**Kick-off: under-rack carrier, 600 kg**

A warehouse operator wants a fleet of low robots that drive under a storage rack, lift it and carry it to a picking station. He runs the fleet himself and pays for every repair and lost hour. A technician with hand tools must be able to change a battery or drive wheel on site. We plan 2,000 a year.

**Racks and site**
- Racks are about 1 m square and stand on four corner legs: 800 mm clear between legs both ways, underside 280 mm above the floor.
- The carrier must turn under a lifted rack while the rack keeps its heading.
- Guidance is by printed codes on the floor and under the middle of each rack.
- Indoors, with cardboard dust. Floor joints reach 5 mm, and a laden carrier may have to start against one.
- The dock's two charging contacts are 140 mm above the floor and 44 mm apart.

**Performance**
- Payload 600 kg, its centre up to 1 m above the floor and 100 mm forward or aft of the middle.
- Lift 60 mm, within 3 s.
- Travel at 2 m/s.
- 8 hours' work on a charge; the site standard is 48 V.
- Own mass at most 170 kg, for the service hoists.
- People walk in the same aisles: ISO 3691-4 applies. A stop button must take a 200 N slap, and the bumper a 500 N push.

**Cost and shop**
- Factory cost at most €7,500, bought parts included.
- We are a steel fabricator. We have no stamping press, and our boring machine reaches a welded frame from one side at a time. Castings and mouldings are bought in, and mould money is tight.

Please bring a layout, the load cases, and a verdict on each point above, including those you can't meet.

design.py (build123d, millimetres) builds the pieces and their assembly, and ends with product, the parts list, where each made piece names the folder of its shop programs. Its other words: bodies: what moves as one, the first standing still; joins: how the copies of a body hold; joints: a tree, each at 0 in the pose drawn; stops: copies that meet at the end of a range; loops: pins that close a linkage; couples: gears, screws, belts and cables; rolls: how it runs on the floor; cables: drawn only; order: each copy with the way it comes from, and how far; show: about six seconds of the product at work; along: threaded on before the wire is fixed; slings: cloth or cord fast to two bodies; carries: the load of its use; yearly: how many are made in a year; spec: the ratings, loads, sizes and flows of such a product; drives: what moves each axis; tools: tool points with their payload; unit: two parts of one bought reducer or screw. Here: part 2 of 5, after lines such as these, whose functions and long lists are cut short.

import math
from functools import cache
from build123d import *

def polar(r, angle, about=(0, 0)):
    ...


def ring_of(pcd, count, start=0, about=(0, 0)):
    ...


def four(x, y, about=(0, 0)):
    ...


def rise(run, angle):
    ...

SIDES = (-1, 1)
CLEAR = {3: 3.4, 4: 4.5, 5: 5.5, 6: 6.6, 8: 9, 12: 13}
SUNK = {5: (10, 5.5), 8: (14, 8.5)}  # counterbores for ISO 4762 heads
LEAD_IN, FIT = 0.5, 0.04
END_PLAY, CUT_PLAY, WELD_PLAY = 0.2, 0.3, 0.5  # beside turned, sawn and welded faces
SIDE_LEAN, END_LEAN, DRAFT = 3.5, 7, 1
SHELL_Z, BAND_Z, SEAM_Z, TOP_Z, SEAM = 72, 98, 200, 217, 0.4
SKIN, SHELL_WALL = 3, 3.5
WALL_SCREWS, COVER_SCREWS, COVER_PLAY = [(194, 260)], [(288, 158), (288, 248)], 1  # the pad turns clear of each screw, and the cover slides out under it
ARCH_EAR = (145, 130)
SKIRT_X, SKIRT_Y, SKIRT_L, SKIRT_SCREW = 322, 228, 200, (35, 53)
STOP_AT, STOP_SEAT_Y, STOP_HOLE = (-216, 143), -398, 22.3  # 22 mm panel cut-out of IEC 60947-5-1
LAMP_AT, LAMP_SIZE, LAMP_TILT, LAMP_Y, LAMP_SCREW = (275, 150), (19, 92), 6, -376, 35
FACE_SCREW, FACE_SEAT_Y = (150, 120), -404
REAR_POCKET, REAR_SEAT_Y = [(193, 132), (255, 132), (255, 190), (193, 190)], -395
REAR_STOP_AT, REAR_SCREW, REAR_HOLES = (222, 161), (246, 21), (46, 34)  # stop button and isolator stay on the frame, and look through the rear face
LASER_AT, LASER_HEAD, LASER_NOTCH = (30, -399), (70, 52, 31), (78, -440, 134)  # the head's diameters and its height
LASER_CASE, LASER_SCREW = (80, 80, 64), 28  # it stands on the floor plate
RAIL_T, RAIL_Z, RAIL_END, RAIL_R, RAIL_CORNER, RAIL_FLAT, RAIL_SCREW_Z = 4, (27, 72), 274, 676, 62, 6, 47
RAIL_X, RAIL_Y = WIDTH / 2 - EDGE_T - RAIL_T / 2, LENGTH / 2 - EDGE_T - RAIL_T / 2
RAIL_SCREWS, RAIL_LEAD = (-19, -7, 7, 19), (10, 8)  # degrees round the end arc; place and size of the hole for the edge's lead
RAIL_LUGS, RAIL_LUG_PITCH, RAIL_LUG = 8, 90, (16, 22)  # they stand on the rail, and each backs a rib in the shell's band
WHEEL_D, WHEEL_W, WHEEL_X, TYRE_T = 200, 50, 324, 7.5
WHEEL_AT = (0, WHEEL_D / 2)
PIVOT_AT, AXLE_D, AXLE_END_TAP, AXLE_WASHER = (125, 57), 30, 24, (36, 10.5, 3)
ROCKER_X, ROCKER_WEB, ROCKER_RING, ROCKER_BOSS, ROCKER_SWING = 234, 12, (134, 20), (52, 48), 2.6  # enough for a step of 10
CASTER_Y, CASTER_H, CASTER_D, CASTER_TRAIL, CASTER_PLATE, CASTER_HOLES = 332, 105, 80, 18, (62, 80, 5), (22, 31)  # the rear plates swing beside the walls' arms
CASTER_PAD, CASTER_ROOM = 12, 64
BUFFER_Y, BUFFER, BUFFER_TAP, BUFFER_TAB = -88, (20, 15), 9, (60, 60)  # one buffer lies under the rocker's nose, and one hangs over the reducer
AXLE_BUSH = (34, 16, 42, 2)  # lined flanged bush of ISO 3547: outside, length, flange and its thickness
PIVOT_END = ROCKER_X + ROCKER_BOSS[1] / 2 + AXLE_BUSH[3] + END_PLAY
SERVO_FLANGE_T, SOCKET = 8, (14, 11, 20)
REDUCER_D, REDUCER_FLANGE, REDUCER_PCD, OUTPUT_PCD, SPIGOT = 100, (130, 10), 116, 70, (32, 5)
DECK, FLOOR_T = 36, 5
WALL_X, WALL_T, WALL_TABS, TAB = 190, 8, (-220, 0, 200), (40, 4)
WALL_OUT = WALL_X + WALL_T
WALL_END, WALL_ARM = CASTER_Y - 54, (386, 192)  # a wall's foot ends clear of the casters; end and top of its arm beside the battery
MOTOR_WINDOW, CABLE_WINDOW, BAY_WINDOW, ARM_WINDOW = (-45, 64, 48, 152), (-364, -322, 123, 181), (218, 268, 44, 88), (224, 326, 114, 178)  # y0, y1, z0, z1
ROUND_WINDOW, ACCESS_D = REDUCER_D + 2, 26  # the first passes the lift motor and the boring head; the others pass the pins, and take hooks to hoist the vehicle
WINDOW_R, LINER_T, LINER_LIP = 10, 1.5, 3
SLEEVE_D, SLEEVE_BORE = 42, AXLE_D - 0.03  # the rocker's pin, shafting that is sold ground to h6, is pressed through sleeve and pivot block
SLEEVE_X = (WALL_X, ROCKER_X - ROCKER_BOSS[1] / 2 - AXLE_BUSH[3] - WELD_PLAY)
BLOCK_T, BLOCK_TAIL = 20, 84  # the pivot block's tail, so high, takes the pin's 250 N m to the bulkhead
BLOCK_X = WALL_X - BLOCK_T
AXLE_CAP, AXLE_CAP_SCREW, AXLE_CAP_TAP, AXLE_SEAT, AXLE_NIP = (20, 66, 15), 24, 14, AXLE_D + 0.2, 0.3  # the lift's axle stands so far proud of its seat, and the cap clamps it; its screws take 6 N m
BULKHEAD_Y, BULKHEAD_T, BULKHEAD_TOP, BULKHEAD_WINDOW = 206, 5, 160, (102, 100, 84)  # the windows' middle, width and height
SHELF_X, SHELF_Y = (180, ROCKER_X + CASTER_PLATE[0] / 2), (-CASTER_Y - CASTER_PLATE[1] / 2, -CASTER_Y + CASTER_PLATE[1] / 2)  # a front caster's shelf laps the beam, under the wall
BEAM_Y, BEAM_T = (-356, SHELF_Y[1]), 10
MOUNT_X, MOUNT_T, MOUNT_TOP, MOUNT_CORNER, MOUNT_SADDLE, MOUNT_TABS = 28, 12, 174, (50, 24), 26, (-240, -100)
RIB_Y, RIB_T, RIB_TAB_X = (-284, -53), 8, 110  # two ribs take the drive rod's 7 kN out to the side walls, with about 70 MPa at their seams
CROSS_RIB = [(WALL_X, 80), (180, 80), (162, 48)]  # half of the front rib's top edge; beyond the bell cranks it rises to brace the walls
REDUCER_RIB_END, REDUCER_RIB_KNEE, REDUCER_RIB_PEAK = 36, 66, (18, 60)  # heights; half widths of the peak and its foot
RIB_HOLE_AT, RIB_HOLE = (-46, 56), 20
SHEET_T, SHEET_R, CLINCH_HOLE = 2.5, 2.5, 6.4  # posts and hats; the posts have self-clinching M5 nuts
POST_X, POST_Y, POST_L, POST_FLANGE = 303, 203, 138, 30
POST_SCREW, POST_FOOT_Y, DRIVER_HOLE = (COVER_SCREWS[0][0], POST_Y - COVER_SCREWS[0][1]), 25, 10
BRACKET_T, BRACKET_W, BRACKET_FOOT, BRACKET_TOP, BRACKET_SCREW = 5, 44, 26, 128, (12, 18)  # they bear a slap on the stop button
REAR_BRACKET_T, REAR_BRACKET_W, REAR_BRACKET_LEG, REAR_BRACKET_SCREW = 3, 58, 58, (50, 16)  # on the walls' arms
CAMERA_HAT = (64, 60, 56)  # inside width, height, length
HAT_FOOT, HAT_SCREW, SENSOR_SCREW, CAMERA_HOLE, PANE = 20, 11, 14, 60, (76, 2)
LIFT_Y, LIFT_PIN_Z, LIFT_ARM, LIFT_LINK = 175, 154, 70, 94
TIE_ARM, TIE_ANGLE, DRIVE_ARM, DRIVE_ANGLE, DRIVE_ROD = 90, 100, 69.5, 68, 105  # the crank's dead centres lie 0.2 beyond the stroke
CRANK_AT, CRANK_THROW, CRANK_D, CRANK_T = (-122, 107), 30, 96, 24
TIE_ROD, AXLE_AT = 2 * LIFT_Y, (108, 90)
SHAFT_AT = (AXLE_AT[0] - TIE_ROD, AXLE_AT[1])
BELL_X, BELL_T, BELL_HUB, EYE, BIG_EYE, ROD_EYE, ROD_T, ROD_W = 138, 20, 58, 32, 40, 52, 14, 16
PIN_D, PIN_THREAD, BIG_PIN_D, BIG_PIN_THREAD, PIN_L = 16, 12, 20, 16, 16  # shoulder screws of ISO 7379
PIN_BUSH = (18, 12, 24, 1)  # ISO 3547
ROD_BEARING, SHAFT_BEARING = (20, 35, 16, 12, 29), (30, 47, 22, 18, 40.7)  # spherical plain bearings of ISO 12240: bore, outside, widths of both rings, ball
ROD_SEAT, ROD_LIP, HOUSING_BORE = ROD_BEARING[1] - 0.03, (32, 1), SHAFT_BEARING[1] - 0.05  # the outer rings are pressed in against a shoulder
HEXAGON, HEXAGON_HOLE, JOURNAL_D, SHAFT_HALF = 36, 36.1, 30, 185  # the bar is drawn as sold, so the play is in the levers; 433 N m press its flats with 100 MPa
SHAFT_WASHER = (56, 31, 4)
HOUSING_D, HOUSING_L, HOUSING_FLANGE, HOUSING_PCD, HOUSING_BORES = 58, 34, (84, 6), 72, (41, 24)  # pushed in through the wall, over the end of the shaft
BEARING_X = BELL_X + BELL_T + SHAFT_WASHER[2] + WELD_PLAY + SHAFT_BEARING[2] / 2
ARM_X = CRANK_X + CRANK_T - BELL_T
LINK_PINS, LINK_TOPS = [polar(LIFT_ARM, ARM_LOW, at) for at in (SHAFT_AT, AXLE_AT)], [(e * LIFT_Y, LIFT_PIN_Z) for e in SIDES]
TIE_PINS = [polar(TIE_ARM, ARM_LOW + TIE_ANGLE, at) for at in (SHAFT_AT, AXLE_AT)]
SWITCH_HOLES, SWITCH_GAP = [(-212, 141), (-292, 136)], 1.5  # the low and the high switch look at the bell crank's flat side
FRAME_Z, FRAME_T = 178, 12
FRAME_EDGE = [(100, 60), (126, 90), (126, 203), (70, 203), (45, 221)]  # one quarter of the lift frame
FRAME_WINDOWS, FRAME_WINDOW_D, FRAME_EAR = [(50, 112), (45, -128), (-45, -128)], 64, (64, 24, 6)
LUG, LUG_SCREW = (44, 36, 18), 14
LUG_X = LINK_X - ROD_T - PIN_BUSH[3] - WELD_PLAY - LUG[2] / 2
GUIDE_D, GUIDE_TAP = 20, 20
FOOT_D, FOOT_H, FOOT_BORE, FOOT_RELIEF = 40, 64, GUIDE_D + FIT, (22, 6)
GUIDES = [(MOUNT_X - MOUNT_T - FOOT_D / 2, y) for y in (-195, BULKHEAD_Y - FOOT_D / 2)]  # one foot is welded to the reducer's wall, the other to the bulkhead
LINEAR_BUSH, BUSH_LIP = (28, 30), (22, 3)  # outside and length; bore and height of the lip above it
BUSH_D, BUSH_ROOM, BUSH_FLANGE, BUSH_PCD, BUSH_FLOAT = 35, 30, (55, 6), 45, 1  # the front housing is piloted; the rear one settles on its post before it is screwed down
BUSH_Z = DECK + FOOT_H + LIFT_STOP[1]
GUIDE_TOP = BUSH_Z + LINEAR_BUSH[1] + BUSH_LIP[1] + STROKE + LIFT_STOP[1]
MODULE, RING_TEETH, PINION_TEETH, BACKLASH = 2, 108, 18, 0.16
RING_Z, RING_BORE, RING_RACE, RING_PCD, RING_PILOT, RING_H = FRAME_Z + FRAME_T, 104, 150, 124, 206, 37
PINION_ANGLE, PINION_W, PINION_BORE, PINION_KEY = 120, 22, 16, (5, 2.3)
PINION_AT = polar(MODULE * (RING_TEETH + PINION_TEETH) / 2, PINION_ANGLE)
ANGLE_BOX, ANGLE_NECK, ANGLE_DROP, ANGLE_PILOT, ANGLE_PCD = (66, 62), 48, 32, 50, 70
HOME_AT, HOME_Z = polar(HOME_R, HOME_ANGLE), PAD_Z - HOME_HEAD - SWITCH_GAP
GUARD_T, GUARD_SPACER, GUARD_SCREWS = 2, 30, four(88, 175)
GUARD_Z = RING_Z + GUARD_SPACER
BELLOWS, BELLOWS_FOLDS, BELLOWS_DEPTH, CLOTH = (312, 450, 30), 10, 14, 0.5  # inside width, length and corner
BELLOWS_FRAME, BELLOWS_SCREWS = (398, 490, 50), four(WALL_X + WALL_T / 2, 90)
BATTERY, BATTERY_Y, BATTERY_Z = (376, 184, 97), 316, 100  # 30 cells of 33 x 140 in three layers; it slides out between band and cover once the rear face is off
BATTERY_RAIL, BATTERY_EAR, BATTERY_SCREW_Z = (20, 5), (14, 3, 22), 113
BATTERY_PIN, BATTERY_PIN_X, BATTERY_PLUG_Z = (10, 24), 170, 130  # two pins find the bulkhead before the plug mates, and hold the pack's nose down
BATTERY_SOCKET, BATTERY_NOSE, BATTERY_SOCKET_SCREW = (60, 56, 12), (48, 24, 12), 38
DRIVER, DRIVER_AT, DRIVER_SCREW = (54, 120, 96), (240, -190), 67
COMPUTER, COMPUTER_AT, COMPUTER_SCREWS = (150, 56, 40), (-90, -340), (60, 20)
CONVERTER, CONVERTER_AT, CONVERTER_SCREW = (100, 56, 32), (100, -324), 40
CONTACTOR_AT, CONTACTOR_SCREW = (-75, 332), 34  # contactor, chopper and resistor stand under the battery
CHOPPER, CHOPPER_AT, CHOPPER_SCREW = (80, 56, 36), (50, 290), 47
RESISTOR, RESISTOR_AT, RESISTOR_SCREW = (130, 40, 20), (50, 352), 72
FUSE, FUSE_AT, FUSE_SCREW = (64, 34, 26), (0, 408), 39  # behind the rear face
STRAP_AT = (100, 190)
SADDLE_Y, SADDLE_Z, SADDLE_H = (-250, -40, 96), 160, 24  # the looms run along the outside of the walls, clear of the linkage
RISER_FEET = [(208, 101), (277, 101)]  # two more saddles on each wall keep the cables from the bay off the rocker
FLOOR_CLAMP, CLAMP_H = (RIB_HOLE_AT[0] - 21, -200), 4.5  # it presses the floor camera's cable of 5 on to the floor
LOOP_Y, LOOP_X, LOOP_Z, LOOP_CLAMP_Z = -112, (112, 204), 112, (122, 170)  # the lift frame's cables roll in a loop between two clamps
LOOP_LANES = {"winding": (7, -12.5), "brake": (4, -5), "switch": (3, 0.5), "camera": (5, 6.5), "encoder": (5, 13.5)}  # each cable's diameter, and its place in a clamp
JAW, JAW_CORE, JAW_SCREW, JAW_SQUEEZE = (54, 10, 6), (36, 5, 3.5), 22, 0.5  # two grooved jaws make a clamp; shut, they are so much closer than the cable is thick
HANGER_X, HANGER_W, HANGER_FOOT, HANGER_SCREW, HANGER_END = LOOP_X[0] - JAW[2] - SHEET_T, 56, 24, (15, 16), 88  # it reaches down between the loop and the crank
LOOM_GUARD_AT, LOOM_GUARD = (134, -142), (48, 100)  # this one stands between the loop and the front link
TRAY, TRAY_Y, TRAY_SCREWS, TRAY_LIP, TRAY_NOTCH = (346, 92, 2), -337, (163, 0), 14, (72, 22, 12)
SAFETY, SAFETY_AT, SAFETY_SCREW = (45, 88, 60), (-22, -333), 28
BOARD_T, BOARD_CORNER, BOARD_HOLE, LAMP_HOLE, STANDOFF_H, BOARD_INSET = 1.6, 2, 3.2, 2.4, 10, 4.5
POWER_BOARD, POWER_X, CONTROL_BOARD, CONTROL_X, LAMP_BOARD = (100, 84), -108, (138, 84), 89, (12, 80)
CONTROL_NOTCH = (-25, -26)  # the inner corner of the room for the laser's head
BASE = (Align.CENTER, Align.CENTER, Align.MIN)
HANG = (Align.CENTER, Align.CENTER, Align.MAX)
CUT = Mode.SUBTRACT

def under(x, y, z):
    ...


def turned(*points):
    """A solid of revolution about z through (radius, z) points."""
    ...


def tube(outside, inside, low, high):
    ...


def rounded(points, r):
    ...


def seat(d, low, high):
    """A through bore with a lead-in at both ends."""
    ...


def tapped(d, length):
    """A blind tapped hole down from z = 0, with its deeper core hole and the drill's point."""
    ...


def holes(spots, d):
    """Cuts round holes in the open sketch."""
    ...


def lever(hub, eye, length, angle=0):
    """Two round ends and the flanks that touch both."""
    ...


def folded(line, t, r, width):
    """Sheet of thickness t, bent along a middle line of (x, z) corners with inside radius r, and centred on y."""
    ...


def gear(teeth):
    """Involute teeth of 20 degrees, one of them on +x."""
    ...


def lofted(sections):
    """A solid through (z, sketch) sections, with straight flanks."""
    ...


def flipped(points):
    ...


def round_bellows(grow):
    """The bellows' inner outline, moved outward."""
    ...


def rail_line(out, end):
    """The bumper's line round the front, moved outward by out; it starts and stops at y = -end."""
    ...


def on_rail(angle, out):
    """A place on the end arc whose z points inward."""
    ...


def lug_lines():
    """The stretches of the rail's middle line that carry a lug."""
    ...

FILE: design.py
# ---------------------------------------------------------------- welded frame
POST_FEET = [(s * POST_SCREW[0], e * (POST_Y + k * POST_FOOT_Y)) for e in SIDES for s in SIDES for k in SIDES]
BRACKET_Y, REAR_BRACKET_Y = FACE_SEAT_Y + SKIN, -REAR_SEAT_Y - SKIN
BRACKET_FEET = [(s * FACE_SCREW[0] + k * BRACKET_SCREW[0], BRACKET_Y + BRACKET_SCREW[1]) for s in SIDES for k in SIDES]
REAR_BRACKET_FEET = [(REAR_BRACKET_Y - REAR_BRACKET_SCREW[0], REAR_STOP_AT[1] + k * REAR_BRACKET_SCREW[1]) for k in SIDES]
CAMERA_FEET = [(s * (CAMERA_HAT[0] / 2 + SHEET_T + HAT_SCREW), 0) for s in SIDES]
LASER_FEET = four(LASER_SCREW, LASER_SCREW, LASER_AT)
DRIVER_FEET = [(s * DRIVER_AT[0], DRIVER_AT[1] + k * DRIVER_SCREW) for s in SIDES for k in SIDES]
CONVERTER_FEET = [(CONVERTER_AT[0] + k * CONVERTER_SCREW, CONVERTER_AT[1]) for k in SIDES]
POWER_FEET = [(x + k * reach, y) for (x, y), reach in ((FUSE_AT, FUSE_SCREW), (CONTACTOR_AT, CONTACTOR_SCREW), (CHOPPER_AT, CHOPPER_SCREW), (RESISTOR_AT, RESISTOR_SCREW)) for k in SIDES]
BUFFERS = [(s * ROCKER_X, BUFFER_Y) for s in SIDES]
BATTERY_SOCKET_FEET = [(s * BATTERY_SOCKET_SCREW, BATTERY_PLUG_Z - DECK) for s in SIDES]
COMPUTER_FEET = four(*COMPUTER_SCREWS, COMPUTER_AT)
TRAY_FEET = [(s * TRAY_SCREWS[0], TRAY_Y + TRAY_SCREWS[1]) for s in SIDES]
SAFETY_FEET = [(SAFETY_AT[0] + k * SAFETY_SCREW, SAFETY_AT[1]) for k in SIDES]
SADDLE_FEET, WALL_CLAMP_FEET = [(y, SADDLE_Z) for y in SADDLE_Y], [(LOOP_Y + k * JAW_SCREW, LOOP_CLAMP_Z[1]) for k in SIDES]
LOOM_GUARD_FEET = [(LOOM_GUARD_AT[0] + k * HANGER_SCREW[1], LOOM_GUARD_AT[1] + HANGER_SCREW[0]) for k in SIDES]
FLOOR_TAPS = {5: BRACKET_FEET + CAMERA_FEET + DRIVER_FEET + POWER_FEET + POST_FEET + LOOM_GUARD_FEET + [FLOOR_CLAMP, STRAP_AT]}
BEAM_TAPS, SHELF_TAPS = TRAY_FEET + SAFETY_FEET, four(*CASTER_HOLES, (ROCKER_X, 0))
WALL_TAPS = {6: ring_of(HOUSING_PCD, 4, 45, SHAFT_AT), 5: SADDLE_FEET + RISER_FEET + REAR_BRACKET_FEET, 4: WALL_CLAMP_FEET}
BLOCK_TOP = AXLE_AT[1] + AXLE_D / 2 - AXLE_NIP
BLOCK_TAPS = [(AXLE_AT[0] + k * AXLE_CAP_SCREW, BLOCK_TOP, BLOCK_T / 2) for k in SIDES]
WALL_TOP_TAPS, WALL_TOP_TAP = [e * y for e in SIDES for y in (WALL_SCREWS[0][1], BELLOWS_SCREWS[-1][1])], 10
TAB_Z = SEAM_Z - WALL_T


def make_floor_plate():
    edge = rail_line(-RAIL_T / 2, 0)
    with BuildPart() as part:
        with BuildSketch():
            with BuildLine():
                add(edge)
                add(edge.mirror(Plane.XZ))
            make_face()
            holes(four(ROCKER_X, CASTER_Y), 2 * CASTER_ROOM)
            with Locations(*four(ROCKER_X + 40, CASTER_Y + 40)):
                Rectangle(120, 156, mode=CUT)
            with Locations(*[(s * WHEEL_X, 0) for s in SIDES]):
                RectangleRounded(2 * (WHEEL_W + 6), WHEEL_D - 14, 8, mode=CUT)
                RectangleRounded(2 * (WHEEL_X - ROCKER_X + 18), 90, 8, mode=CUT)
                RectangleRounded(2 * (WHEEL_X - SLEEVE_X[1] + 1.5), PIVOT_AT[0] + ROCKER_BOSS[0] / 2, 8, align=(Align.CENTER, Align.MIN), mode=CUT)
            with Locations(*[(s * (WALL_X + WALL_T / 2), y) for s in SIDES for y in WALL_TABS]):
                Rectangle(WALL_T + 0.3, TAB[0] + 0.3, mode=CUT)
            with Locations(*[(MOUNT_X - MOUNT_T / 2, y) for y in MOUNT_TABS]):
                Rectangle(MOUNT_T + 0.3, TAB[0] + 0.3, mode=CUT)
            with Locations(*[(s * RIB_TAB_X, y + RIB_T / 2) for s in SIDES for y in RIB_Y]):
                Rectangle(TAB[0] + 0.3, RIB_T + 0.3, mode=CUT)
            holes([(0, 0)], CAMERA_HOLE)
            for d, spots in ((4, COMPUTER_FEET + CONVERTER_FEET + LASER_FEET), (6, BUFFERS), (8, GUIDES)):
                holes(spots, CLEAR[d])
            for d, spots in FLOOR_TAPS.items():
                holes(spots, d)
        extrude(amount=FLOOR_T)
    return part.part


def window(y0, y1, z0, z1):
    return rounded([(y0, z0), (y1, z0), (y1, z1), (y0, z1)], WINDOW_R)


def make_side_wall():
    """Lies flat, with the vehicle's length along x and its height along y."""
    (front, step), shelf, (rear, arm_top), arm_low = SHELF_Y, CASTER_H + BEAM_T, WALL_ARM, BATTERY_Z - BATTERY_RAIL[1]
    with BuildPart() as part:
        with BuildSketch() as sketch:
            Polygon((-WALL_END, DECK), (WALL_END, DECK), (WALL_END, arm_low), (rear, arm_low), (rear, arm_top), (WALL_END + 24, arm_top), (WALL_END, SEAM_Z),
                    (front + 14, SEAM_Z), (front, SEAM_Z - 14), (front, shelf), (step, shelf), (step, CASTER_D), (-WALL_END, CASTER_D - 14), align=None)
            fillet(sketch.vertices().sort_by_distance((WALL_END, arm_low))[0], WINDOW_R)
            with Locations(*[(y, DECK) for y in WALL_TABS]):
                Rectangle(TAB[0], 2 * TAB[1])
            with Locations((0, SEAM_Z)):
                Rectangle(BUFFER_TAB[1] + 0.3, 2 * WALL_T, mode=CUT)
            SlotCenterPoint((PIVOT_AT[0], DECK), PIVOT_AT, SLEEVE_D + 0.2, mode=CUT)
            add([window(*size) for size in (MOTOR_WINDOW, CABLE_WINDOW, BAY_WINDOW, ARM_WINDOW)], mode=CUT)
            holes([CRANK_AT], ROUND_WINDOW)
            holes([SHAFT_AT], HOUSING_D + 0.2)
            holes(TIE_PINS + LINK_TOPS, ACCESS_D)
            holes(SWITCH_HOLES, 12)
            for d, spots in WALL_TAPS.items():
                holes(spots, d)
        extrude(amount=WALL_T)
        with Locations(*[Location((y, SEAM_Z, WALL_T / 2), (-90, 0, 0)) for y in WALL_TOP_TAPS], Location((rear, BATTERY_SCREW_Z, WALL_T / 2), (0, 90, 0))):
            add(tapped(4, WALL_TOP_TAP), mode=CUT)
    return part.part


def make_pivot_block():
    """Lies as the side wall does. It holds the rocker's pin, and seats the lift's axle just above it."""
    front, rear = (AXLE_AT[0] + k * AXLE_CAP[1] / 2 for k in SIDES)
    with BuildPart() as part:
        with BuildSketch():
            Polygon((front, DECK), (BULKHEAD_Y, DECK), (BULKHEAD_Y, BLOCK_TAIL), (rear, BLOCK_TOP), (front, BLOCK_TOP), align=None)
            SlotCenterPoint((AXLE_AT[0], BLOCK_TOP), (AXLE_AT[0], AXLE_AT[1] + (AXLE_SEAT - AXLE_D) / 2), AXLE_SEAT, mode=CUT)
        extrude(amount=BLOCK_T)
        with Locations(PIVOT_AT):
            add(seat(SLEEVE_BORE, 0, BLOCK_T), mode=CUT)
        with Locations(*[Location(at, (-90, 0, 0)) for at in BLOCK_TAPS]):
            add(tapped(6, AXLE_CAP_TAP), mode=CUT)
    return part.part


def make_axle_cap():
    with BuildPart() as part:
        Box(*AXLE_CAP, align=BASE)
        with Locations(*[(0, k * AXLE_CAP_SCREW) for k in SIDES]):
            Hole(CLEAR[6] / 2)
    return part.part


def make_battery_rail():
    """It runs from the bulkhead to the end of the wall's arm."""
    with BuildPart() as part:
        Box(BATTERY_RAIL[0], WALL_ARM[0] - BULKHEAD_Y - BULKHEAD_T, BATTERY_RAIL[1], align=(Align.CENTER, Align.MAX, Align.MIN))
    return part.part


def make_bulkhead():
    high = BULKHEAD_TOP - DECK
    with BuildPart() as part:
        with BuildSketch():
            Rectangle(2 * WALL_X, high, align=(Align.CENTER, Align.MIN))
            with Locations(*[(s * BULKHEAD_WINDOW[0], high / 2) for s in SIDES]):
                RectangleRounded(*BULKHEAD_WINDOW[1:], 25, mode=CUT)
            holes([(s * BATTERY_PIN_X, BATTERY_PLUG_Z - DECK) for s in SIDES], BATTERY_PIN[0] + 2 * WELD_PLAY)
            holes(BATTERY_SOCKET_FEET, 5)
        extrude(amount=BULKHEAD_T)
    return part.part


def make_buffer_tab():
    """Lies in a notch of the side wall, from its inner face outward."""
    with BuildPart() as part:
        with BuildSketch() as sketch:
            Rectangle(*BUFFER_TAB, align=(Align.MIN, Align.CENTER))
            fillet(sketch.vertices().group_by(Axis.X)[-1], 15)
            holes([(ROCKER_X - WALL_X, 0)], CLEAR[6])
        extrude(amount=WALL_T)
    return part.part


def make_caster_beam():
    with BuildPart() as part:
        with BuildSketch():
            with Locations((0, sum(BEAM_Y) / 2)):
                RectangleRounded(2 * WALL_X + WALL_T, BEAM_Y[1] - BEAM_Y[0], 1)
            holes(BEAM_TAPS, 5)
        extrude(amount=BEAM_T)
    return part.part


def make_caster_shelf():
    with BuildPart() as part:
        with BuildSketch():
            with Locations((sum(SHELF_X) / 2, 0)):
                RectangleRounded(SHELF_X[1] - SHELF_X[0], CASTER_PLATE[1], 5)
            holes(SHELF_TAPS, 8)
        extrude(amount=BEAM_T)
    return part.part


def make_reducer_wall():
    """Lies as the side wall does. It spans from rib to rib, and its toe passes under the torque shaft."""
    toe, heel, front, toe_top = RIB_Y[0] + RIB_T, RIB_Y[1], SHAFT_AT[0] + MOUNT_SADDLE, SHAFT_AT[1] - MOUNT_SADDLE
    (a, b), top = MOUNT_CORNER, MOUNT_TOP
    with BuildPart() as part:
        with BuildSketch() as sketch:
            Polygon((toe, DECK), (heel, DECK), (heel, top - b), (heel - b, top), (front + a, top), (front, top - a), (front, toe_top), (toe, toe_top), align=None)
            fillet(sketch.vertices().sort_by_distance((front, toe_top))[0], MOUNT_SADDLE)
            with Locations(*[(y, DECK) for y in MOUNT_TABS]):
                Rectangle(TAB[0], 2 * TAB[1])
            holes(ring_of(REDUCER_PCD, 6, 0, CRANK_AT), 6)
        extrude(amount=MOUNT_T)
        with Locations(CRANK_AT):
            add(seat(REDUCER_D, 0, MOUNT_T), mode=CUT)
    return part.part


def rib_plate(top):
    """It butts on both side walls."""
    with BuildPart() as part:
        with BuildSketch():
            Polygon((-WALL_X, 0), (WALL_X, 0), *top, align=None)
            with Locations(*[(s * RIB_TAB_X, 0) for s in SIDES]):
                Rectangle(TAB[0], 2 * TAB[1])
            holes([(RIB_HOLE_AT[0], RIB_HOLE_AT[1] - DECK)], RIB_HOLE)
        extrude(amount=RIB_T)
    return part.part


def make_cross_rib():
    return rib_plate([*CROSS_RIB, *flipped(CROSS_RIB)])


def make_reducer_rib():
    """Its peak backs the reducer wall's heel over the whole height, against the crank's overhang."""
    middle, high, (peak, foot) = MOUNT_X - MOUNT_T / 2, MOUNT_TOP - MOUNT_CORNER[1] - DECK, REDUCER_RIB_PEAK
    return rib_plate([(WALL_X, REDUCER_RIB_END), (middle + foot, REDUCER_RIB_KNEE), (middle + peak, high), (middle - peak, high), (middle - foot, REDUCER_RIB_KNEE), (-WALL_X, REDUCER_RIB_END)])


def make_post_foot():
    """The relief at its foot lets the reamer run out above the floor."""
    with BuildPart() as part:
        Cylinder(FOOT_D / 2, FOOT_H, align=BASE)
        chamfer(part.edges().filter_by(GeomType.CIRCLE), LEAD_IN)
        add(seat(FOOT_BORE, 0, FOOT_H), mode=CUT)
        Cylinder(FOOT_RELIEF[0] / 2, FOOT_RELIEF[1], align=BASE, mode=CUT)
    return part.part


def make_axle_sleeve():
    length = SLEEVE_X[1] - SLEEVE_X[0]
    with BuildPart() as part:
        Cylinder(SLEEVE_D / 2, length, align=BASE)
        chamfer(part.edges().filter_by(GeomType.CIRCLE), LEAD_IN)
        add(seat(SLEEVE_BORE, 0, length), mode=CUT)
    return part.part


def make_bumper_rail():
    with BuildPart() as part:
        with BuildSketch(Plane.XY.offset(RAIL_Z[0])):
            with BuildLine():
                for s in SIDES:
                    add(rail_line(s * RAIL_T / 2, RAIL_END))
                    Line((s * RAIL_X - RAIL_T / 2, -RAIL_END), (s * RAIL_X + RAIL_T / 2, -RAIL_END))
            make_face()
        extrude(amount=RAIL_Z[1] - RAIL_Z[0])
        with BuildSketch(Plane.XY.offset(RAIL_Z[1])):
            trace(lug_lines(), line_width=RAIL_T)
        extrude(amount=RAIL_LUG[1])
        with Locations(*[on_rail(a, -RAIL_T) for a in RAIL_SCREWS]):
            Hole(CLEAR[5] / 2, 3 * RAIL_T)
        with Locations(on_rail(RAIL_LEAD[0], -RAIL_T)):
            Hole(RAIL_LEAD[1] / 2, 3 * RAIL_T)
    return part.part


# ---------------------------------------------------------------- brackets: middle lines in (x, z), holes as (x, y, z, size)
POST_H, MID = SEAM_Z - SKIN - DECK, SHEET_T / 2
POST_LINE = [(-POST_FLANGE, MID), (-MID, MID), (-MID, POST_H - MID), (-POST_FLANGE, POST_H - MID)]
POST_CLINCHES = [(POST_SCREW[0] - POST_X, k * POST_SCREW[1], POST_H - MID, CLINCH_HOLE) for k in SIDES] + [
    (-MID, k * (y - POST_Y), z - DECK, CLINCH_HOLE) for k in SIDES for y, z in (ARCH_EAR, *((SKIRT_Y + j * SKIRT_SCREW[0], SKIRT_SCREW[1]) for j in SIDES))]
POST_HOLES = POST_CLINCHES + [(POST_SCREW[0] - POST_X, k * POST_FOOT_Y, z, d) for z, d in ((MID, CLEAR[5]), (POST_H - MID, DRIVER_HOLE)) for k in SIDES]
POST_WINDOW = (POST_L - 48, POST_H - 64, 12)
BRACKET_LINE = [(-BRACKET_FOOT, BRACKET_T / 2), (-BRACKET_T / 2, BRACKET_T / 2), (-BRACKET_T / 2, BRACKET_TOP - DECK)]
HANGER_LINE, LOOM_GUARD_LINE = ([(-HANGER_FOOT, MID), (MID, MID), (MID, high)] for high in (FRAME_Z - HANGER_END, LOOM_GUARD[1]))
HANGER_HOLES = [(-HANGER_SCREW[0], k * HANGER_SCREW[1], MID, CLEAR[5]) for k in SIDES]
HANGER_TAPS = [(MID, k * JAW_SCREW, FRAME_Z - LOOP_CLAMP_Z[0], 4) for k in SIDES]
REAR_MID = REAR_BRACKET_T / 2
REAR_BRACKET_LINE = [(-REAR_BRACKET_LEG, REAR_MID), (-REAR_MID, REAR_MID), (-REAR_MID, REAR_SCREW[0] + 8 - WALL_OUT)]
REAR_CLINCHES = [(-REAR_MID, k * REAR_SCREW[1], REAR_SCREW[0] - WALL_OUT, CLINCH_HOLE) for k in SIDES]
REAR_BRACKET_HOLES = [*REAR_CLINCHES, (-REAR_MID, 0, REAR_STOP_AT[0] - WALL_OUT, STOP_HOLE), *[(-REAR_BRACKET_SCREW[0], k * REAR_BRACKET_SCREW[1], REAR_MID, CLEAR[5]) for k in SIDES]]
BRACKET_HOLES, BRACKET_TAP = [(-BRACKET_SCREW[1], k * BRACKET_SCREW[0], BRACKET_T) for k in SIDES], (0, 0, FACE_SCREW[1] - DECK)


def hat_line(size):
    x, top = size[0] / 2 + MID, size[1] - MID
    return [(-x - MID - HAT_FOOT, MID), (-x, MID), (-x, top), (x, top), (x, MID), (x + MID + HAT_FOOT, MID)]


def hat_holes(size):
    feet = [(k * (size[0] / 2 + SHEET_T + HAT_SCREW), 0, MID, CLEAR[5]) for k in SIDES]
    return feet + [(k * SENSOR_SCREW, 0, size[1] - MID, CLEAR[4]) for k in SIDES]


def bracket(line, width, bores, t=SHEET_T, r=SHEET_R):
    with BuildPart() as part:
        add(folded(line, t, r, width))
        for x, y, z, d in bores:
            upright = any(a[0] == b[0] == x for a, b in zip(line, line[1:]))
            with Locations(Location((x, y, z), (0, 90 * upright, 0))):
                Cylinder(d / 2, 2 * t, mode=CUT)
    return part.part


def make_cover_post():
    with BuildPart() as part:
        add(bracket(POST_LINE, POST_L, POST_HOLES))
        with BuildSketch(Plane.YZ):
            with Locations((0, POST_H / 2)):
                RectangleRounded(*POST_WINDOW)
        extrude(amount=-SHEET_T, mode=CUT)
    return part.part


def make_face_bracket():
    with BuildPart() as part:
        add(folded(BRACKET_LINE, BRACKET_T, BRACKET_T, BRACKET_W))
        with Locations(*BRACKET_HOLES):
            Hole(CLEAR[5] / 2)
        with Locations(Location(BRACKET_TAP, (0, 90, 0))):
            Hole(2.5)
    return part.part


def make_rear_bracket():
    return bracket(REAR_BRACKET_LINE, REAR_BRACKET_W, REAR_BRACKET_HOLES, REAR_BRACKET_T, REAR_BRACKET_T)


def make_loom_hanger():
    return bracket(HANGER_LINE, HANGER_W, HANGER_HOLES + HANGER_TAPS)


def make_loom_guard():
    return bracket(LOOM_GUARD_LINE, LOOM_GUARD[0], HANGER_HOLES)


def make_clamp_jaw():
    """Lies on its back; its two ribs have a groove for each cable."""
    with BuildPart() as part:
        with BuildSketch():
            SlotOverall(*JAW[:2])
        extrude(amount=JAW[2], taper=DRAFT)
        with BuildSketch(Plane.XY.offset(JAW[2])):
            RectangleRounded(*JAW_CORE[:2], 0.5)
        extrude(amount=-JAW_CORE[2], taper=DRAFT, mode=CUT)
        with Locations(*[(k * JAW_SCREW, 0) for k in SIDES]):
            Cone(CLEAR[4] / 2, CLEAR[4] / 2 + rise(JAW[2], DRAFT), JAW[2], align=BASE, mode=CUT)
        with BuildSketch(Plane.XZ):
            for d, lane in LOOP_LANES.values():
                with Locations((lane, JAW[2] + JAW_SQUEEZE / 2)):
                    Circle(d / 2)
        extrude(amount=JAW[1], both=True, mode=CUT)
    return part.part


def make_camera_bracket():
    return bracket(hat_line(CAMERA_HAT), CAMERA_HAT[2], hat_holes(CAMERA_HAT))


def board_holes(size):
    return four(size[0] / 2 - BOARD_INSET, size[1] / 2 - BOARD_INSET)


def board_outline(size, notch=None):
    """Its corners, anticlockwise; a notch takes away the front left one."""
    a, b, d, c = four(size[0] / 2, size[1] / 2)
    return [b, c, d, *([(a[0], notch[1]), notch, (notch[0], a[1])] if notch else [a])]


CONTROL_HOLES = [(BOARD_INSET - CONTROL_BOARD[0] / 2, CONTROL_NOTCH[1] + 12), *board_holes(CONTROL_BOARD)[1:], *[(0, k * 24) for k in SIDES]]
STANDOFFS = [(x + middle, y) for middle, spots in ((POWER_X, board_holes(POWER_BOARD)), (CONTROL_X, CONTROL_HOLES)) for x, y in spots]
TRAY_LINE = [(-TRAY[0] / 2, TRAY_LIP), (-TRAY[0] / 2, TRAY[2] / 2), (TRAY[0] / 2, TRAY[2] / 2), (TRAY[0] / 2, TRAY_LIP)]
TRAY_HOLES = [(x, y, TRAY[2] / 2, 4.2) for x, y in STANDOFFS] + [(x, y - TRAY_Y, TRAY[2] / 2, CLEAR[5]) for x, y in TRAY_FEET + SAFETY_FEET]


def make_electronics_tray():
    with BuildPart() as part:
        add(folded(TRAY_LINE, TRAY[2], TRAY[2], TRAY[1]))
        for x, y, z, d in TRAY_HOLES:
            with Locations((x, y, z)):
                Hole(d / 2)
        with BuildSketch():  # round the laser's head
            with Locations((LASER_AT[0], -TRAY[1] / 2)):
                RectangleRounded(TRAY_NOTCH[0], 2 * TRAY_NOTCH[1], TRAY_NOTCH[2])
        extrude(amount=TRAY[2], mode=CUT)
    return part.part


def bare_board(size, spots, d, notch=None):
    with BuildPart() as part:
        with BuildSketch():
            add(rounded(board_outline(size, notch), BOARD_CORNER))
            holes(spots, d)
        extrude(amount=BOARD_T)
    return part.part


def make_power_board():
    return bare_board(POWER_BOARD, board_holes(POWER_BOARD), BOARD_HOLE)


def make_control_board():
    return bare_board(CONTROL_BOARD, CONTROL_HOLES, BOARD_HOLE, CONTROL_NOTCH)


def make_lamp_board():
    return bare_board(LAMP_BOARD, [(0, k * LAMP_SCREW) for k in SIDES], LAMP_HOLE)


# ---------------------------------------------------------------- rockers
RING_AT = (WHEEL_AT[0] - PIVOT_AT[0], WHEEL_AT[1] - PIVOT_AT[1])
CASTER_AT = (CASTER_Y - PIVOT_AT[0], CASTER_H - PIVOT_AT[1])
ROCKER_TAPS = [(CASTER_AT[0] + y, CASTER_AT[1], x) for x, y in four(*CASTER_HOLES)]
ROCKER_NOSE = (BUFFER_Y - PIVOT_AT[0], DECK + BUFFER[1] + rise(PIVOT_AT[0] - BUFFER_Y, ROCKER_SWING) - PIVOT_AT[1])
ROCKER_CROWN = (RING_AT[0], TAB_Z - BUFFER[1] - rise(PIVOT_AT[0], ROCKER_SWING) - PIVOT_AT[1])


@cache
def rocker_casting(stock):
    """About its pivot, with the vehicle's length along x and its height along y; the mould parts at z = 0."""
    (nose, nose_y), (ring, ring_y), (tail, tail_y), pad = ROCKER_NOSE, RING_AT, CASTER_AT, CASTER_PLATE[1] / 2
    web = [(nose - 6, nose_y + 4), (ring, nose_y + 4), (0, -14), (tail - pad - 8, tail_y + 2), (tail + pad - 4, tail_y + 6), (tail + pad - 4, tail_y + 16),
           (tail - pad, tail_y + 32), (0, ring_y + 14), (ring + 40, ring_y + 32), (ring - 50, ring_y + 10), (nose - 6, nose_y + 20)]
    with BuildPart() as part:
        with BuildSketch():
            add(rounded(web, 4))
        extrude(amount=ROCKER_WEB / 2, both=True, taper=3)
        for at, (d, length) in ((RING_AT, ROCKER_RING), ((0, 0), ROCKER_BOSS)):
            with BuildSketch():
                with Locations(at):
                    Circle(d / 2)
            extrude(amount=length / 2 + stock, both=True, taper=2)
        with BuildSketch():
            with Locations((nose, nose_y + 8), (ROCKER_CROWN[0], ROCKER_CROWN[1] - 8)):
                RectangleRounded(24, 16, 4)
        extrude(amount=BUFFER[0] / 2, both=True, taper=2)
        with BuildSketch():
            with Locations((tail, tail_y + CASTER_PAD / 2 - 1)):
                RectangleRounded(2 * pad + 2, CASTER_PAD + 4, 2)
        extrude(amount=CASTER_PLATE[0] / 2, both=True, taper=1.5)
        with Locations(RING_AT):
            add(turned((0, -20), (REDUCER_D / 2 - 1.5, -20), (REDUCER_D / 2 - 2.5, 0), (REDUCER_D / 2 - 1.5, 20), (0, 20)), mode=CUT)
    return part.part

def make_rocker():
    with BuildPart() as part:
        add(rocker_casting(0))
        with Locations(CASTER_AT):
            Box(CASTER_PLATE[1] + 4, 10, 2 * CASTER_PLATE[0], align=(Align.CENTER, Align.MAX, Align.CENTER), mode=CUT)
        add(seat(AXLE_BUSH[0], -ROCKER_BOSS[1] / 2, ROCKER_BOSS[1] / 2), mode=CUT)
        with Locations(RING_AT):
            add(seat(REDUCER_D, -ROCKER_RING[1] / 2, ROCKER_RING[1] / 2), mode=CUT)
            with PolarLocations(REDUCER_PCD / 2, 6):
                Hole(3)
        with Locations(*[Location(at, (90, 0, 0)) for at in ROCKER_TAPS]):
            Hole(4, 2 * CASTER_PAD)
    return part.part


def ground_bar(d, length, thread=None, deep=None):
    with BuildPart() as part:
        Cylinder(d / 2, length, align=BASE)
        chamfer(part.edges().filter_by(GeomType.CIRCLE), 1)
        if thread:
            with Locations(under(0, 0, 0), Location((0, 0, length))):
                add(tapped(thread, deep), mode=CUT)
    return part.part


def make_rocker_pin():
    return ground_bar(AXLE_D, PIVOT_END - BLOCK_X, 10, AXLE_END_TAP)


def plain_tube(outside, wall, length):
    with BuildPart() as part:
        with BuildSketch():
            Circle(outside / 2)
            Circle(outside / 2 - wall, mode=CUT)
        extrude(amount=length)
    return part.part


# ---------------------------------------------------------------- lift
AXLE_HALF = WALL_X - WELD_PLAY
AXLE_TUBE, AXLE_SPACER = (35, 2, 2 * (BELL_X - CUT_PLAY)), (35, 2, BLOCK_X - BELL_X - BELL_T - SHAFT_WASHER[2] - WELD_PLAY)
LONG_SPACER, SHORT_SPACER = (45, 1.5, BELL_X + ARM_X - CUT_PLAY), (45, 1.5, BELL_X - ARM_X - BELL_T - CUT_PLAY)
BELL_PINS = [(LIFT_ARM, 0), polar(TIE_ARM, TIE_ANGLE)]
DRIVE_PIN = polar(DRIVE_ARM, DRIVE_ANGLE)
CRANK_SCREWS = ring_of(OUTPUT_PCD, 6)[1:]
LUG_TAP = 16
LUG_PLACES = [(s * LUG_X, e * LIFT_Y) for e in SIDES for s in SIDES]
LUG_SCREWS = [(x, y + k * LUG_SCREW) for x, y in LUG_PLACES for k in SIDES]
GUIDE_SCREWS = [at for guide in GUIDES for at in ring_of(BUSH_PCD, 4, 45, guide)]
RING_SCREWS, RING_DOWELS, DOWEL = ring_of(RING_PCD, 8, 22.5), ring_of(RING_PCD, 2, 90), (6, 20)
ANGLE_SCREWS = ring_of(ANGLE_PCD, 4, 45, PINION_AT)
HANGER_FEET = [(HANGER_X - HANGER_SCREW[0], LOOP_Y + k * HANGER_SCREW[1]) for k in SIDES]
FRAME_TAPS = {8: RING_SCREWS, 5: GUIDE_SCREWS + CAMERA_FEET + GUARD_SCREWS + HANGER_FEET, 4: [(LOOP_X[0] + k * JAW_SCREW, 0) for k in SIDES]}
HOUSING_SEAT = WALL_X + WALL_T - BEARING_X - SHAFT_BEARING[3] / 2
BUSH_L = RING_Z + BUSH_FLANGE[1] - BUSH_Z


def shaft_profile(way):
    """(radius, z) from one end of the torque shaft to the lead-in on the hexagon's corners; z is the vehicle's x."""
    j, flat, shoulder = (JOURNAL_D - FIT / 2) / 2, HEXAGON / 2 - LEAD_IN, BELL_X + BELL_T
    return [(r, way * z) for r, z in ((j - 1, SHAFT_HALF), (j, SHAFT_HALF - 1), (j, shoulder), (flat, shoulder), (flat + 4, shoulder - rise(4, 30)))]


def make_torque_shaft():
    with BuildPart() as part:
        with BuildSketch():
            RegularPolygon(HEXAGON / 2, 6, major_radius=False)
        extrude(amount=SHAFT_HALF, both=True)
        add(turned((0, -SHAFT_HALF), *shaft_profile(-1), *reversed(shaft_profile(1)), (0, SHAFT_HALF)), mode=Mode.INTERSECT)
    return part.part


def make_long_spacer():
    return plain_tube(*LONG_SPACER)


def make_short_spacer():
    return plain_tube(*SHORT_SPACER)


def make_axle():
    return ground_bar(AXLE_D, 2 * AXLE_HALF)


def make_axle_tube():
    return plain_tube(*AXLE_TUBE)


def make_axle_spacer():
    return plain_tube(*AXLE_SPACER)


def housing_profiles():
    """(radius, z) of a bearing housing's outside and of its bore, from the nose; z = 0 lies on the wall's outer face."""
    r, (flange, thick), bore, (room, hole) = HOUSING_D / 2, HOUSING_FLANGE, HOUSING_BORE / 2, HOUSING_BORES
    end = WALL_X + WALL_T - SHAFT_HALF - WELD_PLAY  # this step keeps the shaft in
    return ([(r - 1, HOUSING_L), (r, HOUSING_L - 1), (r, 0), (flange / 2, 0), (flange / 2, -thick)],
            [(bore + LEAD_IN, HOUSING_L), (bore, HOUSING_L - LEAD_IN), (bore, HOUSING_SEAT), (room / 2, HOUSING_SEAT), (room / 2, end), (hole / 2, end), (hole / 2, -thick)])


def make_shaft_bearing_housing():
    outside, bore = housing_profiles()
    with BuildPart() as part:
        add(turned(*outside, *reversed(bore)))
        with PolarLocations(HOUSING_PCD / 2, 4, 45):
            Hole(CLEAR[6] / 2)
    return part.part


def shaft_lever(sketch):
    with BuildPart() as part:
        with BuildSketch():
            add(sketch)
            RegularPolygon(HEXAGON_HOLE / 2, 6, major_radius=False, mode=CUT)
        extrude(amount=BELL_T)
    return part.part


def bell_outline():
    with BuildSketch() as sketch:
        add(lever(BELL_HUB, EYE, LIFT_ARM))
        add(lever(BELL_HUB, EYE, TIE_ARM, TIE_ANGLE))
        fillet(sketch.vertices().sort_by_distance(polar(BELL_HUB * 0.7, TIE_ANGLE / 2))[0], 15)
        holes(BELL_PINS, PIN_THREAD)
    return sketch.sketch


def make_front_bell_crank():
    return shaft_lever(bell_outline())


def make_rear_bell_crank():
    with BuildPart() as part:
        with BuildSketch():
            add(bell_outline())
        extrude(amount=BELL_T)
        add(seat(AXLE_BUSH[0], 0, BELL_T), mode=CUT)
    return part.part


def make_drive_arm():
    with BuildSketch() as sketch:
        add(lever(BELL_HUB + 4, BIG_EYE, DRIVE_ARM, DRIVE_ANGLE))
        holes([DRIVE_PIN], BIG_PIN_THREAD)
    return shaft_lever(sketch.sketch)


def rod(length, eye, width, bore):
    """Both eyes have the same bore, given as a solid."""
    with BuildPart() as part:
        with BuildSketch() as sketch:
            with Locations((0, 0), (length, 0)):
                Circle(eye / 2)
            Rectangle(length, width, align=(Align.MIN, Align.CENTER))
            fillet([v for v in sketch.vertices() if abs(abs(v.Y) - width / 2) < 0.01], 15)
        extrude(amount=ROD_T)
        with Locations((0, 0), (length, 0)):
            add(bore, mode=CUT)
    return part.part


def make_tie_rod():
    return rod(TIE_ROD, EYE, ROD_W, seat(PIN_BUSH[0], 0, ROD_T))


def make_lift_link():
    return rod(LIFT_LINK, EYE, ROD_W, seat(PIN_BUSH[0], 0, ROD_T))


def make_drive_rod():
    """A lip behind each bearing keeps it on its pins."""
    r, lip, low = ROD_SEAT / 2, ROD_LIP[0] / 2, ROD_LIP[1]
    return rod(DRIVE_ROD, ROD_EYE, ROD_W + 8, turned((0, 0), (lip, 0), (lip, low), (r, low), (r, ROD_T - LEAD_IN), (r + LEAD_IN, ROD_T), (0, ROD_T)))


def make_crank():
    with BuildPart() as part:
        Cylinder(CRANK_D / 2, CRANK_T, align=BASE)
        chamfer(part.edges().filter_by(GeomType.CIRCLE), 1)
        add(seat(SPIGOT[0], 0, CRANK_T), mode=CUT)
        with Locations(*[(x, y, CRANK_T) for x, y in CRANK_SCREWS]):
            CounterBoreHole(CLEAR[8] / 2, SUNK[8][0] / 2, SUNK[8][1])
        with Locations((CRANK_THROW, 0)):
            Hole(BIG_PIN_THREAD / 2)
    return part.part


def make_lift_lug():
    """About its pin, with the vehicle's height along y."""
    top = FRAME_Z - LIFT_PIN_Z
    with BuildPart() as part:
        with Locations((0, top - LUG[1] / 2)):
            Box(*LUG, align=BASE)
        Hole(PIN_THREAD / 2)
        with Locations(*[Location((k * LUG_SCREW, top, LUG[2] / 2), (-90, 0, 0)) for k in SIDES]):
            add(tapped(8, LUG_TAP), mode=CUT)
    return part.part


def make_lift_frame():
    half = [(x, -y) for x, y in reversed(FRAME_EDGE)] + FRAME_EDGE
    with BuildPart() as part:
        with BuildSketch():
            add(rounded(half + [(-x, -y) for x, y in half], 8))
            with Locations((LOOP_X[0], 0)):  # for the loom's clamp
                RectangleRounded(*FRAME_EAR)
            holes([(0, 0)], CAMERA_HOLE)
            holes(FRAME_WINDOWS, FRAME_WINDOW_D)
            holes(GUIDES[1:], BUSH_D + 2 * BUSH_FLOAT)
            holes(LUG_SCREWS, CLEAR[8])
            holes(RING_DOWELS, DOWEL[0])
            holes([HOME_AT], 12)
            for d, spots in FRAME_TAPS.items():
                holes(spots, d)
        extrude(amount=FRAME_T)
        for at, d in ((PINION_AT, ANGLE_PILOT), (GUIDES[0], BUSH_D)):
            with Locations(at):
                add(seat(d, 0, FRAME_T), mode=CUT)
        with Locations(*[(x, y, FRAME_T) for x, y in ANGLE_SCREWS]):
            CounterBoreHole(CLEAR[5] / 2, SUNK[5][0] / 2, SUNK[5][1])
    return part.part


def make_guide_post():
    return ground_bar(GUIDE_D, GUIDE_TOP - DECK, 8, GUIDE_TAP)


def bush_profiles():
    """(radius, z) of a bush housing's outside and of the bush's seat, from its lower end, and of the room for the upper stop, from the top."""
    r, (flange, thick), bore, lip, room = (BUSH_D - FIT) / 2, BUSH_FLANGE, LINEAR_BUSH[0] / 2, BUSH_LIP[0] / 2, BUSH_ROOM / 2
    ledge = LINEAR_BUSH[1] + BUSH_LIP[1]
    return ([(r - 1, 0), (r, 1), (r, BUSH_L - thick), (flange / 2, BUSH_L - thick), (flange / 2, BUSH_L)],
            [(bore + LEAD_IN, 0), (bore, LEAD_IN), (bore, LINEAR_BUSH[1]), (lip, LINEAR_BUSH[1])],
            [(room + LEAD_IN, BUSH_L), (room, BUSH_L - LEAD_IN), (room, ledge), (lip, ledge)])


def make_bush_housing():
    outside, bore, room = bush_profiles()
    with BuildPart() as part:
        add(turned(*outside, *room, *reversed(bore)))
        with PolarLocations(BUSH_PCD / 2, 4, 45):
            Hole(CLEAR[6] / 2)
    return part.part


def make_gear_guard():
    """A lid over the gears and the lift frame, to which the bellows is bonded."""
    with BuildPart() as part:
        with BuildSketch():
            add(round_bellows(BELLOWS_DEPTH))
            holes([(0, 0)], RING_PILOT + 3)
            holes([PINION_AT, HOME_AT], 14)
            holes(GUARD_SCREWS, CLEAR[5])
        extrude(amount=GUARD_T)
    return part.part


def make_bellows_frame():
    with BuildPart() as part:
        with BuildSketch():
            RectangleRounded(*BELLOWS_FRAME)
            add(round_bellows(0), mode=CUT)
            holes(BELLOWS_SCREWS, CLEAR[4])
        extrude(amount=GUARD_T)
    return part.part


def make_pinion():
    with BuildPart() as part:
        with BuildSketch():
            add(gear(PINION_TEETH))
            Rectangle(PINION_BORE / 2 + PINION_KEY[1], PINION_KEY[0], align=(Align.MIN, Align.CENTER), mode=CUT)
        extrude(amount=PINION_W)
        add(seat(PINION_BORE, 0, PINION_W), mode=CUT)
    return part.part


# ---------------------------------------------------------------- standard parts
def with_socket(shape, flats, top, deep):
    with BuildPart() as part:
        add(shape)
        with BuildSketch(Plane.XY.offset(top)):
            RegularPolygon(flats / 2, 6, major_radius=False)
        extrude(amount=-deep, mode=CUT)
    return part.part


def shank(d, length):
    tip = min(0.12 * d, 0.6)
    return [(0, -length), (d / 2 - tip, -length), (d / 2, tip - length), (d / 2, 0)]


@cache
def cap_screw(d, length):
    """ISO 4762"""
    head, flats = {4: (7, 3), 5: (8.5, 4), 6: (10, 5), 8: (13, 6), 12: (18, 10)}[d]
    return with_socket(turned(*shank(d, length), (head / 2, 0), (head / 2, 0.9 * d), (head / 2 - 0.09 * d, d), (0, d)), flats, d, 0.55 * d)


@cache
def button_screw(d, length):
    """ISO 7380"""
    head, flats = {3: (5.7, 2), 4: (7.6, 2.5), 5: (9.5, 3), 6: (10.5, 4), 8: (14, 5), 10: (17.5, 6)}[d]
    r, h = head / 2, 0.55 * d
    return with_socket(turned(*shank(d, length), (r, 0), (r, 0.15 * h), (0.91 * r, 0.4 * h), (0.43 * r, h), (0, h)), flats, h, 0.6 * h)


@cache
def tapping_screw(d, length):
    r, h = 0.95 * d, 0.83 * d
    return turned((0, -length), (0.1 * d, -length), (d / 2, 0.8 * d - length), (d / 2, 0), (r, 0), (r, 0.58 * h), (0.66 * r, h), (0, h))


def nut(d, flats, high):
    with BuildPart() as part:
        with BuildSketch():
            RegularPolygon(flats / 2, 6, major_radius=False)
            Circle(d / 2, mode=CUT)
        extrude(amount=high)
    return part.part


def clinch_nut():
    return turned((2.5, -0.9), (CLINCH_HOLE / 2, -0.9), (CLINCH_HOLE / 2, 0), (4.35, 0), (4.35, 2), (2.5, 2))


def shoulder_screw(d, thread, length, head, high):
    """ISO 7379; z = 0 is the shoulder that seats, the thread points to -z."""
    r = (d - FIT / 2) / 2
    return with_socket(turned(*shank(thread, length), (r, 0), (r, PIN_L), (head / 2, PIN_L), (head / 2, PIN_L + high - 1), (head / 2 - 1, PIN_L + high), (0, PIN_L + high)), d / 2, PIN_L + high, high / 2)


def flanged_bush(bore, outside, length, flange, thick):
    """Steel-backed and lined; z = 0 is the back of its flange."""
    r = (bore + FIT) / 2
    return turned((r, thick - length), (outside / 2 - 0.3, thick - length), (outside / 2, thick - length + 1), (outside / 2, 0), (flange / 2, 0), (flange / 2, thick), (r, thick))


def spherical_ring(size, inner):
    """The inner or the outer ring of a spherical plain bearing, about its middle."""
    bore, outside, wide, narrow, ball = size
    with BuildPart() as part:
        if inner:
            add(tube(outside, bore, -wide / 2, wide / 2))
            Sphere(ball / 2, mode=Mode.INTERSECT)
        else:
            Cylinder(outside / 2, narrow)
            Sphere((ball + FIT) / 2, mode=CUT)
    return part.part


def guard_spacer():
    """Hexagon, with a stud at its foot and a tapped hole at its top."""
    with BuildPart() as part:
        with BuildSketch():
            RegularPolygon(4, 6, major_radius=False)
        extrude(amount=GUARD_SPACER)
        add(turned(*shank(5, 8), (0, 0)))
        with Locations((0, 0, GUARD_SPACER)):
            Hole(2.5, 10)
    return part.part


def bellows():
    """Folded, with a flat rim at each end."""
    high, lap = GUARD_Z - SEAM_Z - GUARD_T, 3
    folds = [(CLOTH + (high - 2 * CLOTH) * k / BELLOWS_FOLDS, (BELLOWS_DEPTH - lap) * (k % 2)) for k in range(BELLOWS_FOLDS + 1)]
    with BuildPart() as part:
        add(lofted([(z, round_bellows(out + lap)) for z, out in folds]))
        add(lofted([(z, round_bellows(out)) for z, out in folds]), mode=CUT)
        with BuildSketch(Plane.XY, Plane.XY.offset(high - CLOTH)):
            add(round_bellows(BELLOWS_DEPTH))
            add(round_bellows(0), mode=CUT)
        extrude(amount=CLOTH)
    return part.part


def rubber_buffer():
    with BuildPart() as part:
        Cylinder(BUFFER[0] / 2, BUFFER[1], align=BASE)
        fillet(part.edges().sort_by(Axis.Z)[-1], 2)
        with Locations(under(0, 0, 0)):
            Hole(3, BUFFER_TAP)
    return part.part


def caster_plate():
    """The caster's plate and fork hang from z = 0; its wheel is drawn about its own middle."""
    with BuildPart() as part:
        with BuildSketch():
            RectangleRounded(*CASTER_PLATE[:2], 6)
            holes(four(*CASTER_HOLES), CLEAR[8])
        extrude(amount=-CASTER_PLATE[2])
        add(turned((0, -5), (30, -5), (30, -12), (8, -12), (8, -18), (13, -18), (13, -22), (0, -22)))
    return part.part


def caster_fork():
    with BuildPart() as part:
        with BuildSketch(Plane.YZ):
            with Locations((CASTER_TRAIL, CASTER_D / 2 - CASTER_H)):
                Circle(13)
                Polygon((-12, -4), (13, 0), (11, 44), (-46, 44), align=None)
                Circle(6 + FIT, mode=CUT)
        extrude(amount=4, both=True)
        add(turned((8.05, -12.05), (30, -12.05), (30, -23), (13.1, -23), (13.1, -17.95), (8.05, -17.95)))
        with Locations((0, 0, -18)):
            Cylinder(13.1, 5, align=HANG, mode=CUT)
    return part.part


def caster_wheel():
    r = CASTER_D / 2
    half = [(0, 20), (r - 9, 20), (r - 8, 21), (r - 2, 21), (r, 19), (r, 6.2), (r - 2, 4.2), (6, 4.2)]
    return turned(*half, *[(x, -z) for x, z in reversed(half)])


# ---------------------------------------------------------------- servo motors and reducers: z is the output axis
def servo_section(servo):
    """The square body, with a channel down each corner for the screwdriver."""
    with BuildSketch() as sketch:
        RectangleRounded(servo["flange"], servo["flange"], 4)
        holes(ring_of(servo["pcd"] + 8, 4, 45), 19)
    return sketch.sketch


def servo_sockets(servo):
    """The middles of the angled sockets for winding, brake and encoder; the cables leave along the axis."""
    return [(servo["flange"] / 2 + SOCKET[0] / 2, y, 12 - end) for y, end in zip((-12, 0, 12), servo["ends"])]


def servo_slice(servo, k):
    top = -servo["ends"][k - 1] if k else -SERVO_FLANGE_T
    with BuildPart() as part:
        with BuildSketch(Plane.XY.offset(top)):
            add(servo_section(servo))
        extrude(amount=-servo["ends"][k] - top)
        with Locations(servo_sockets(servo)[k]):
            Box(*SOCKET)
        if k:
            with Locations((0, 0, top)):
                Cylinder(5 + FIT, servo["ends"][k] + top - 6 * (k - 1), align=HANG, mode=CUT)
    return part.part
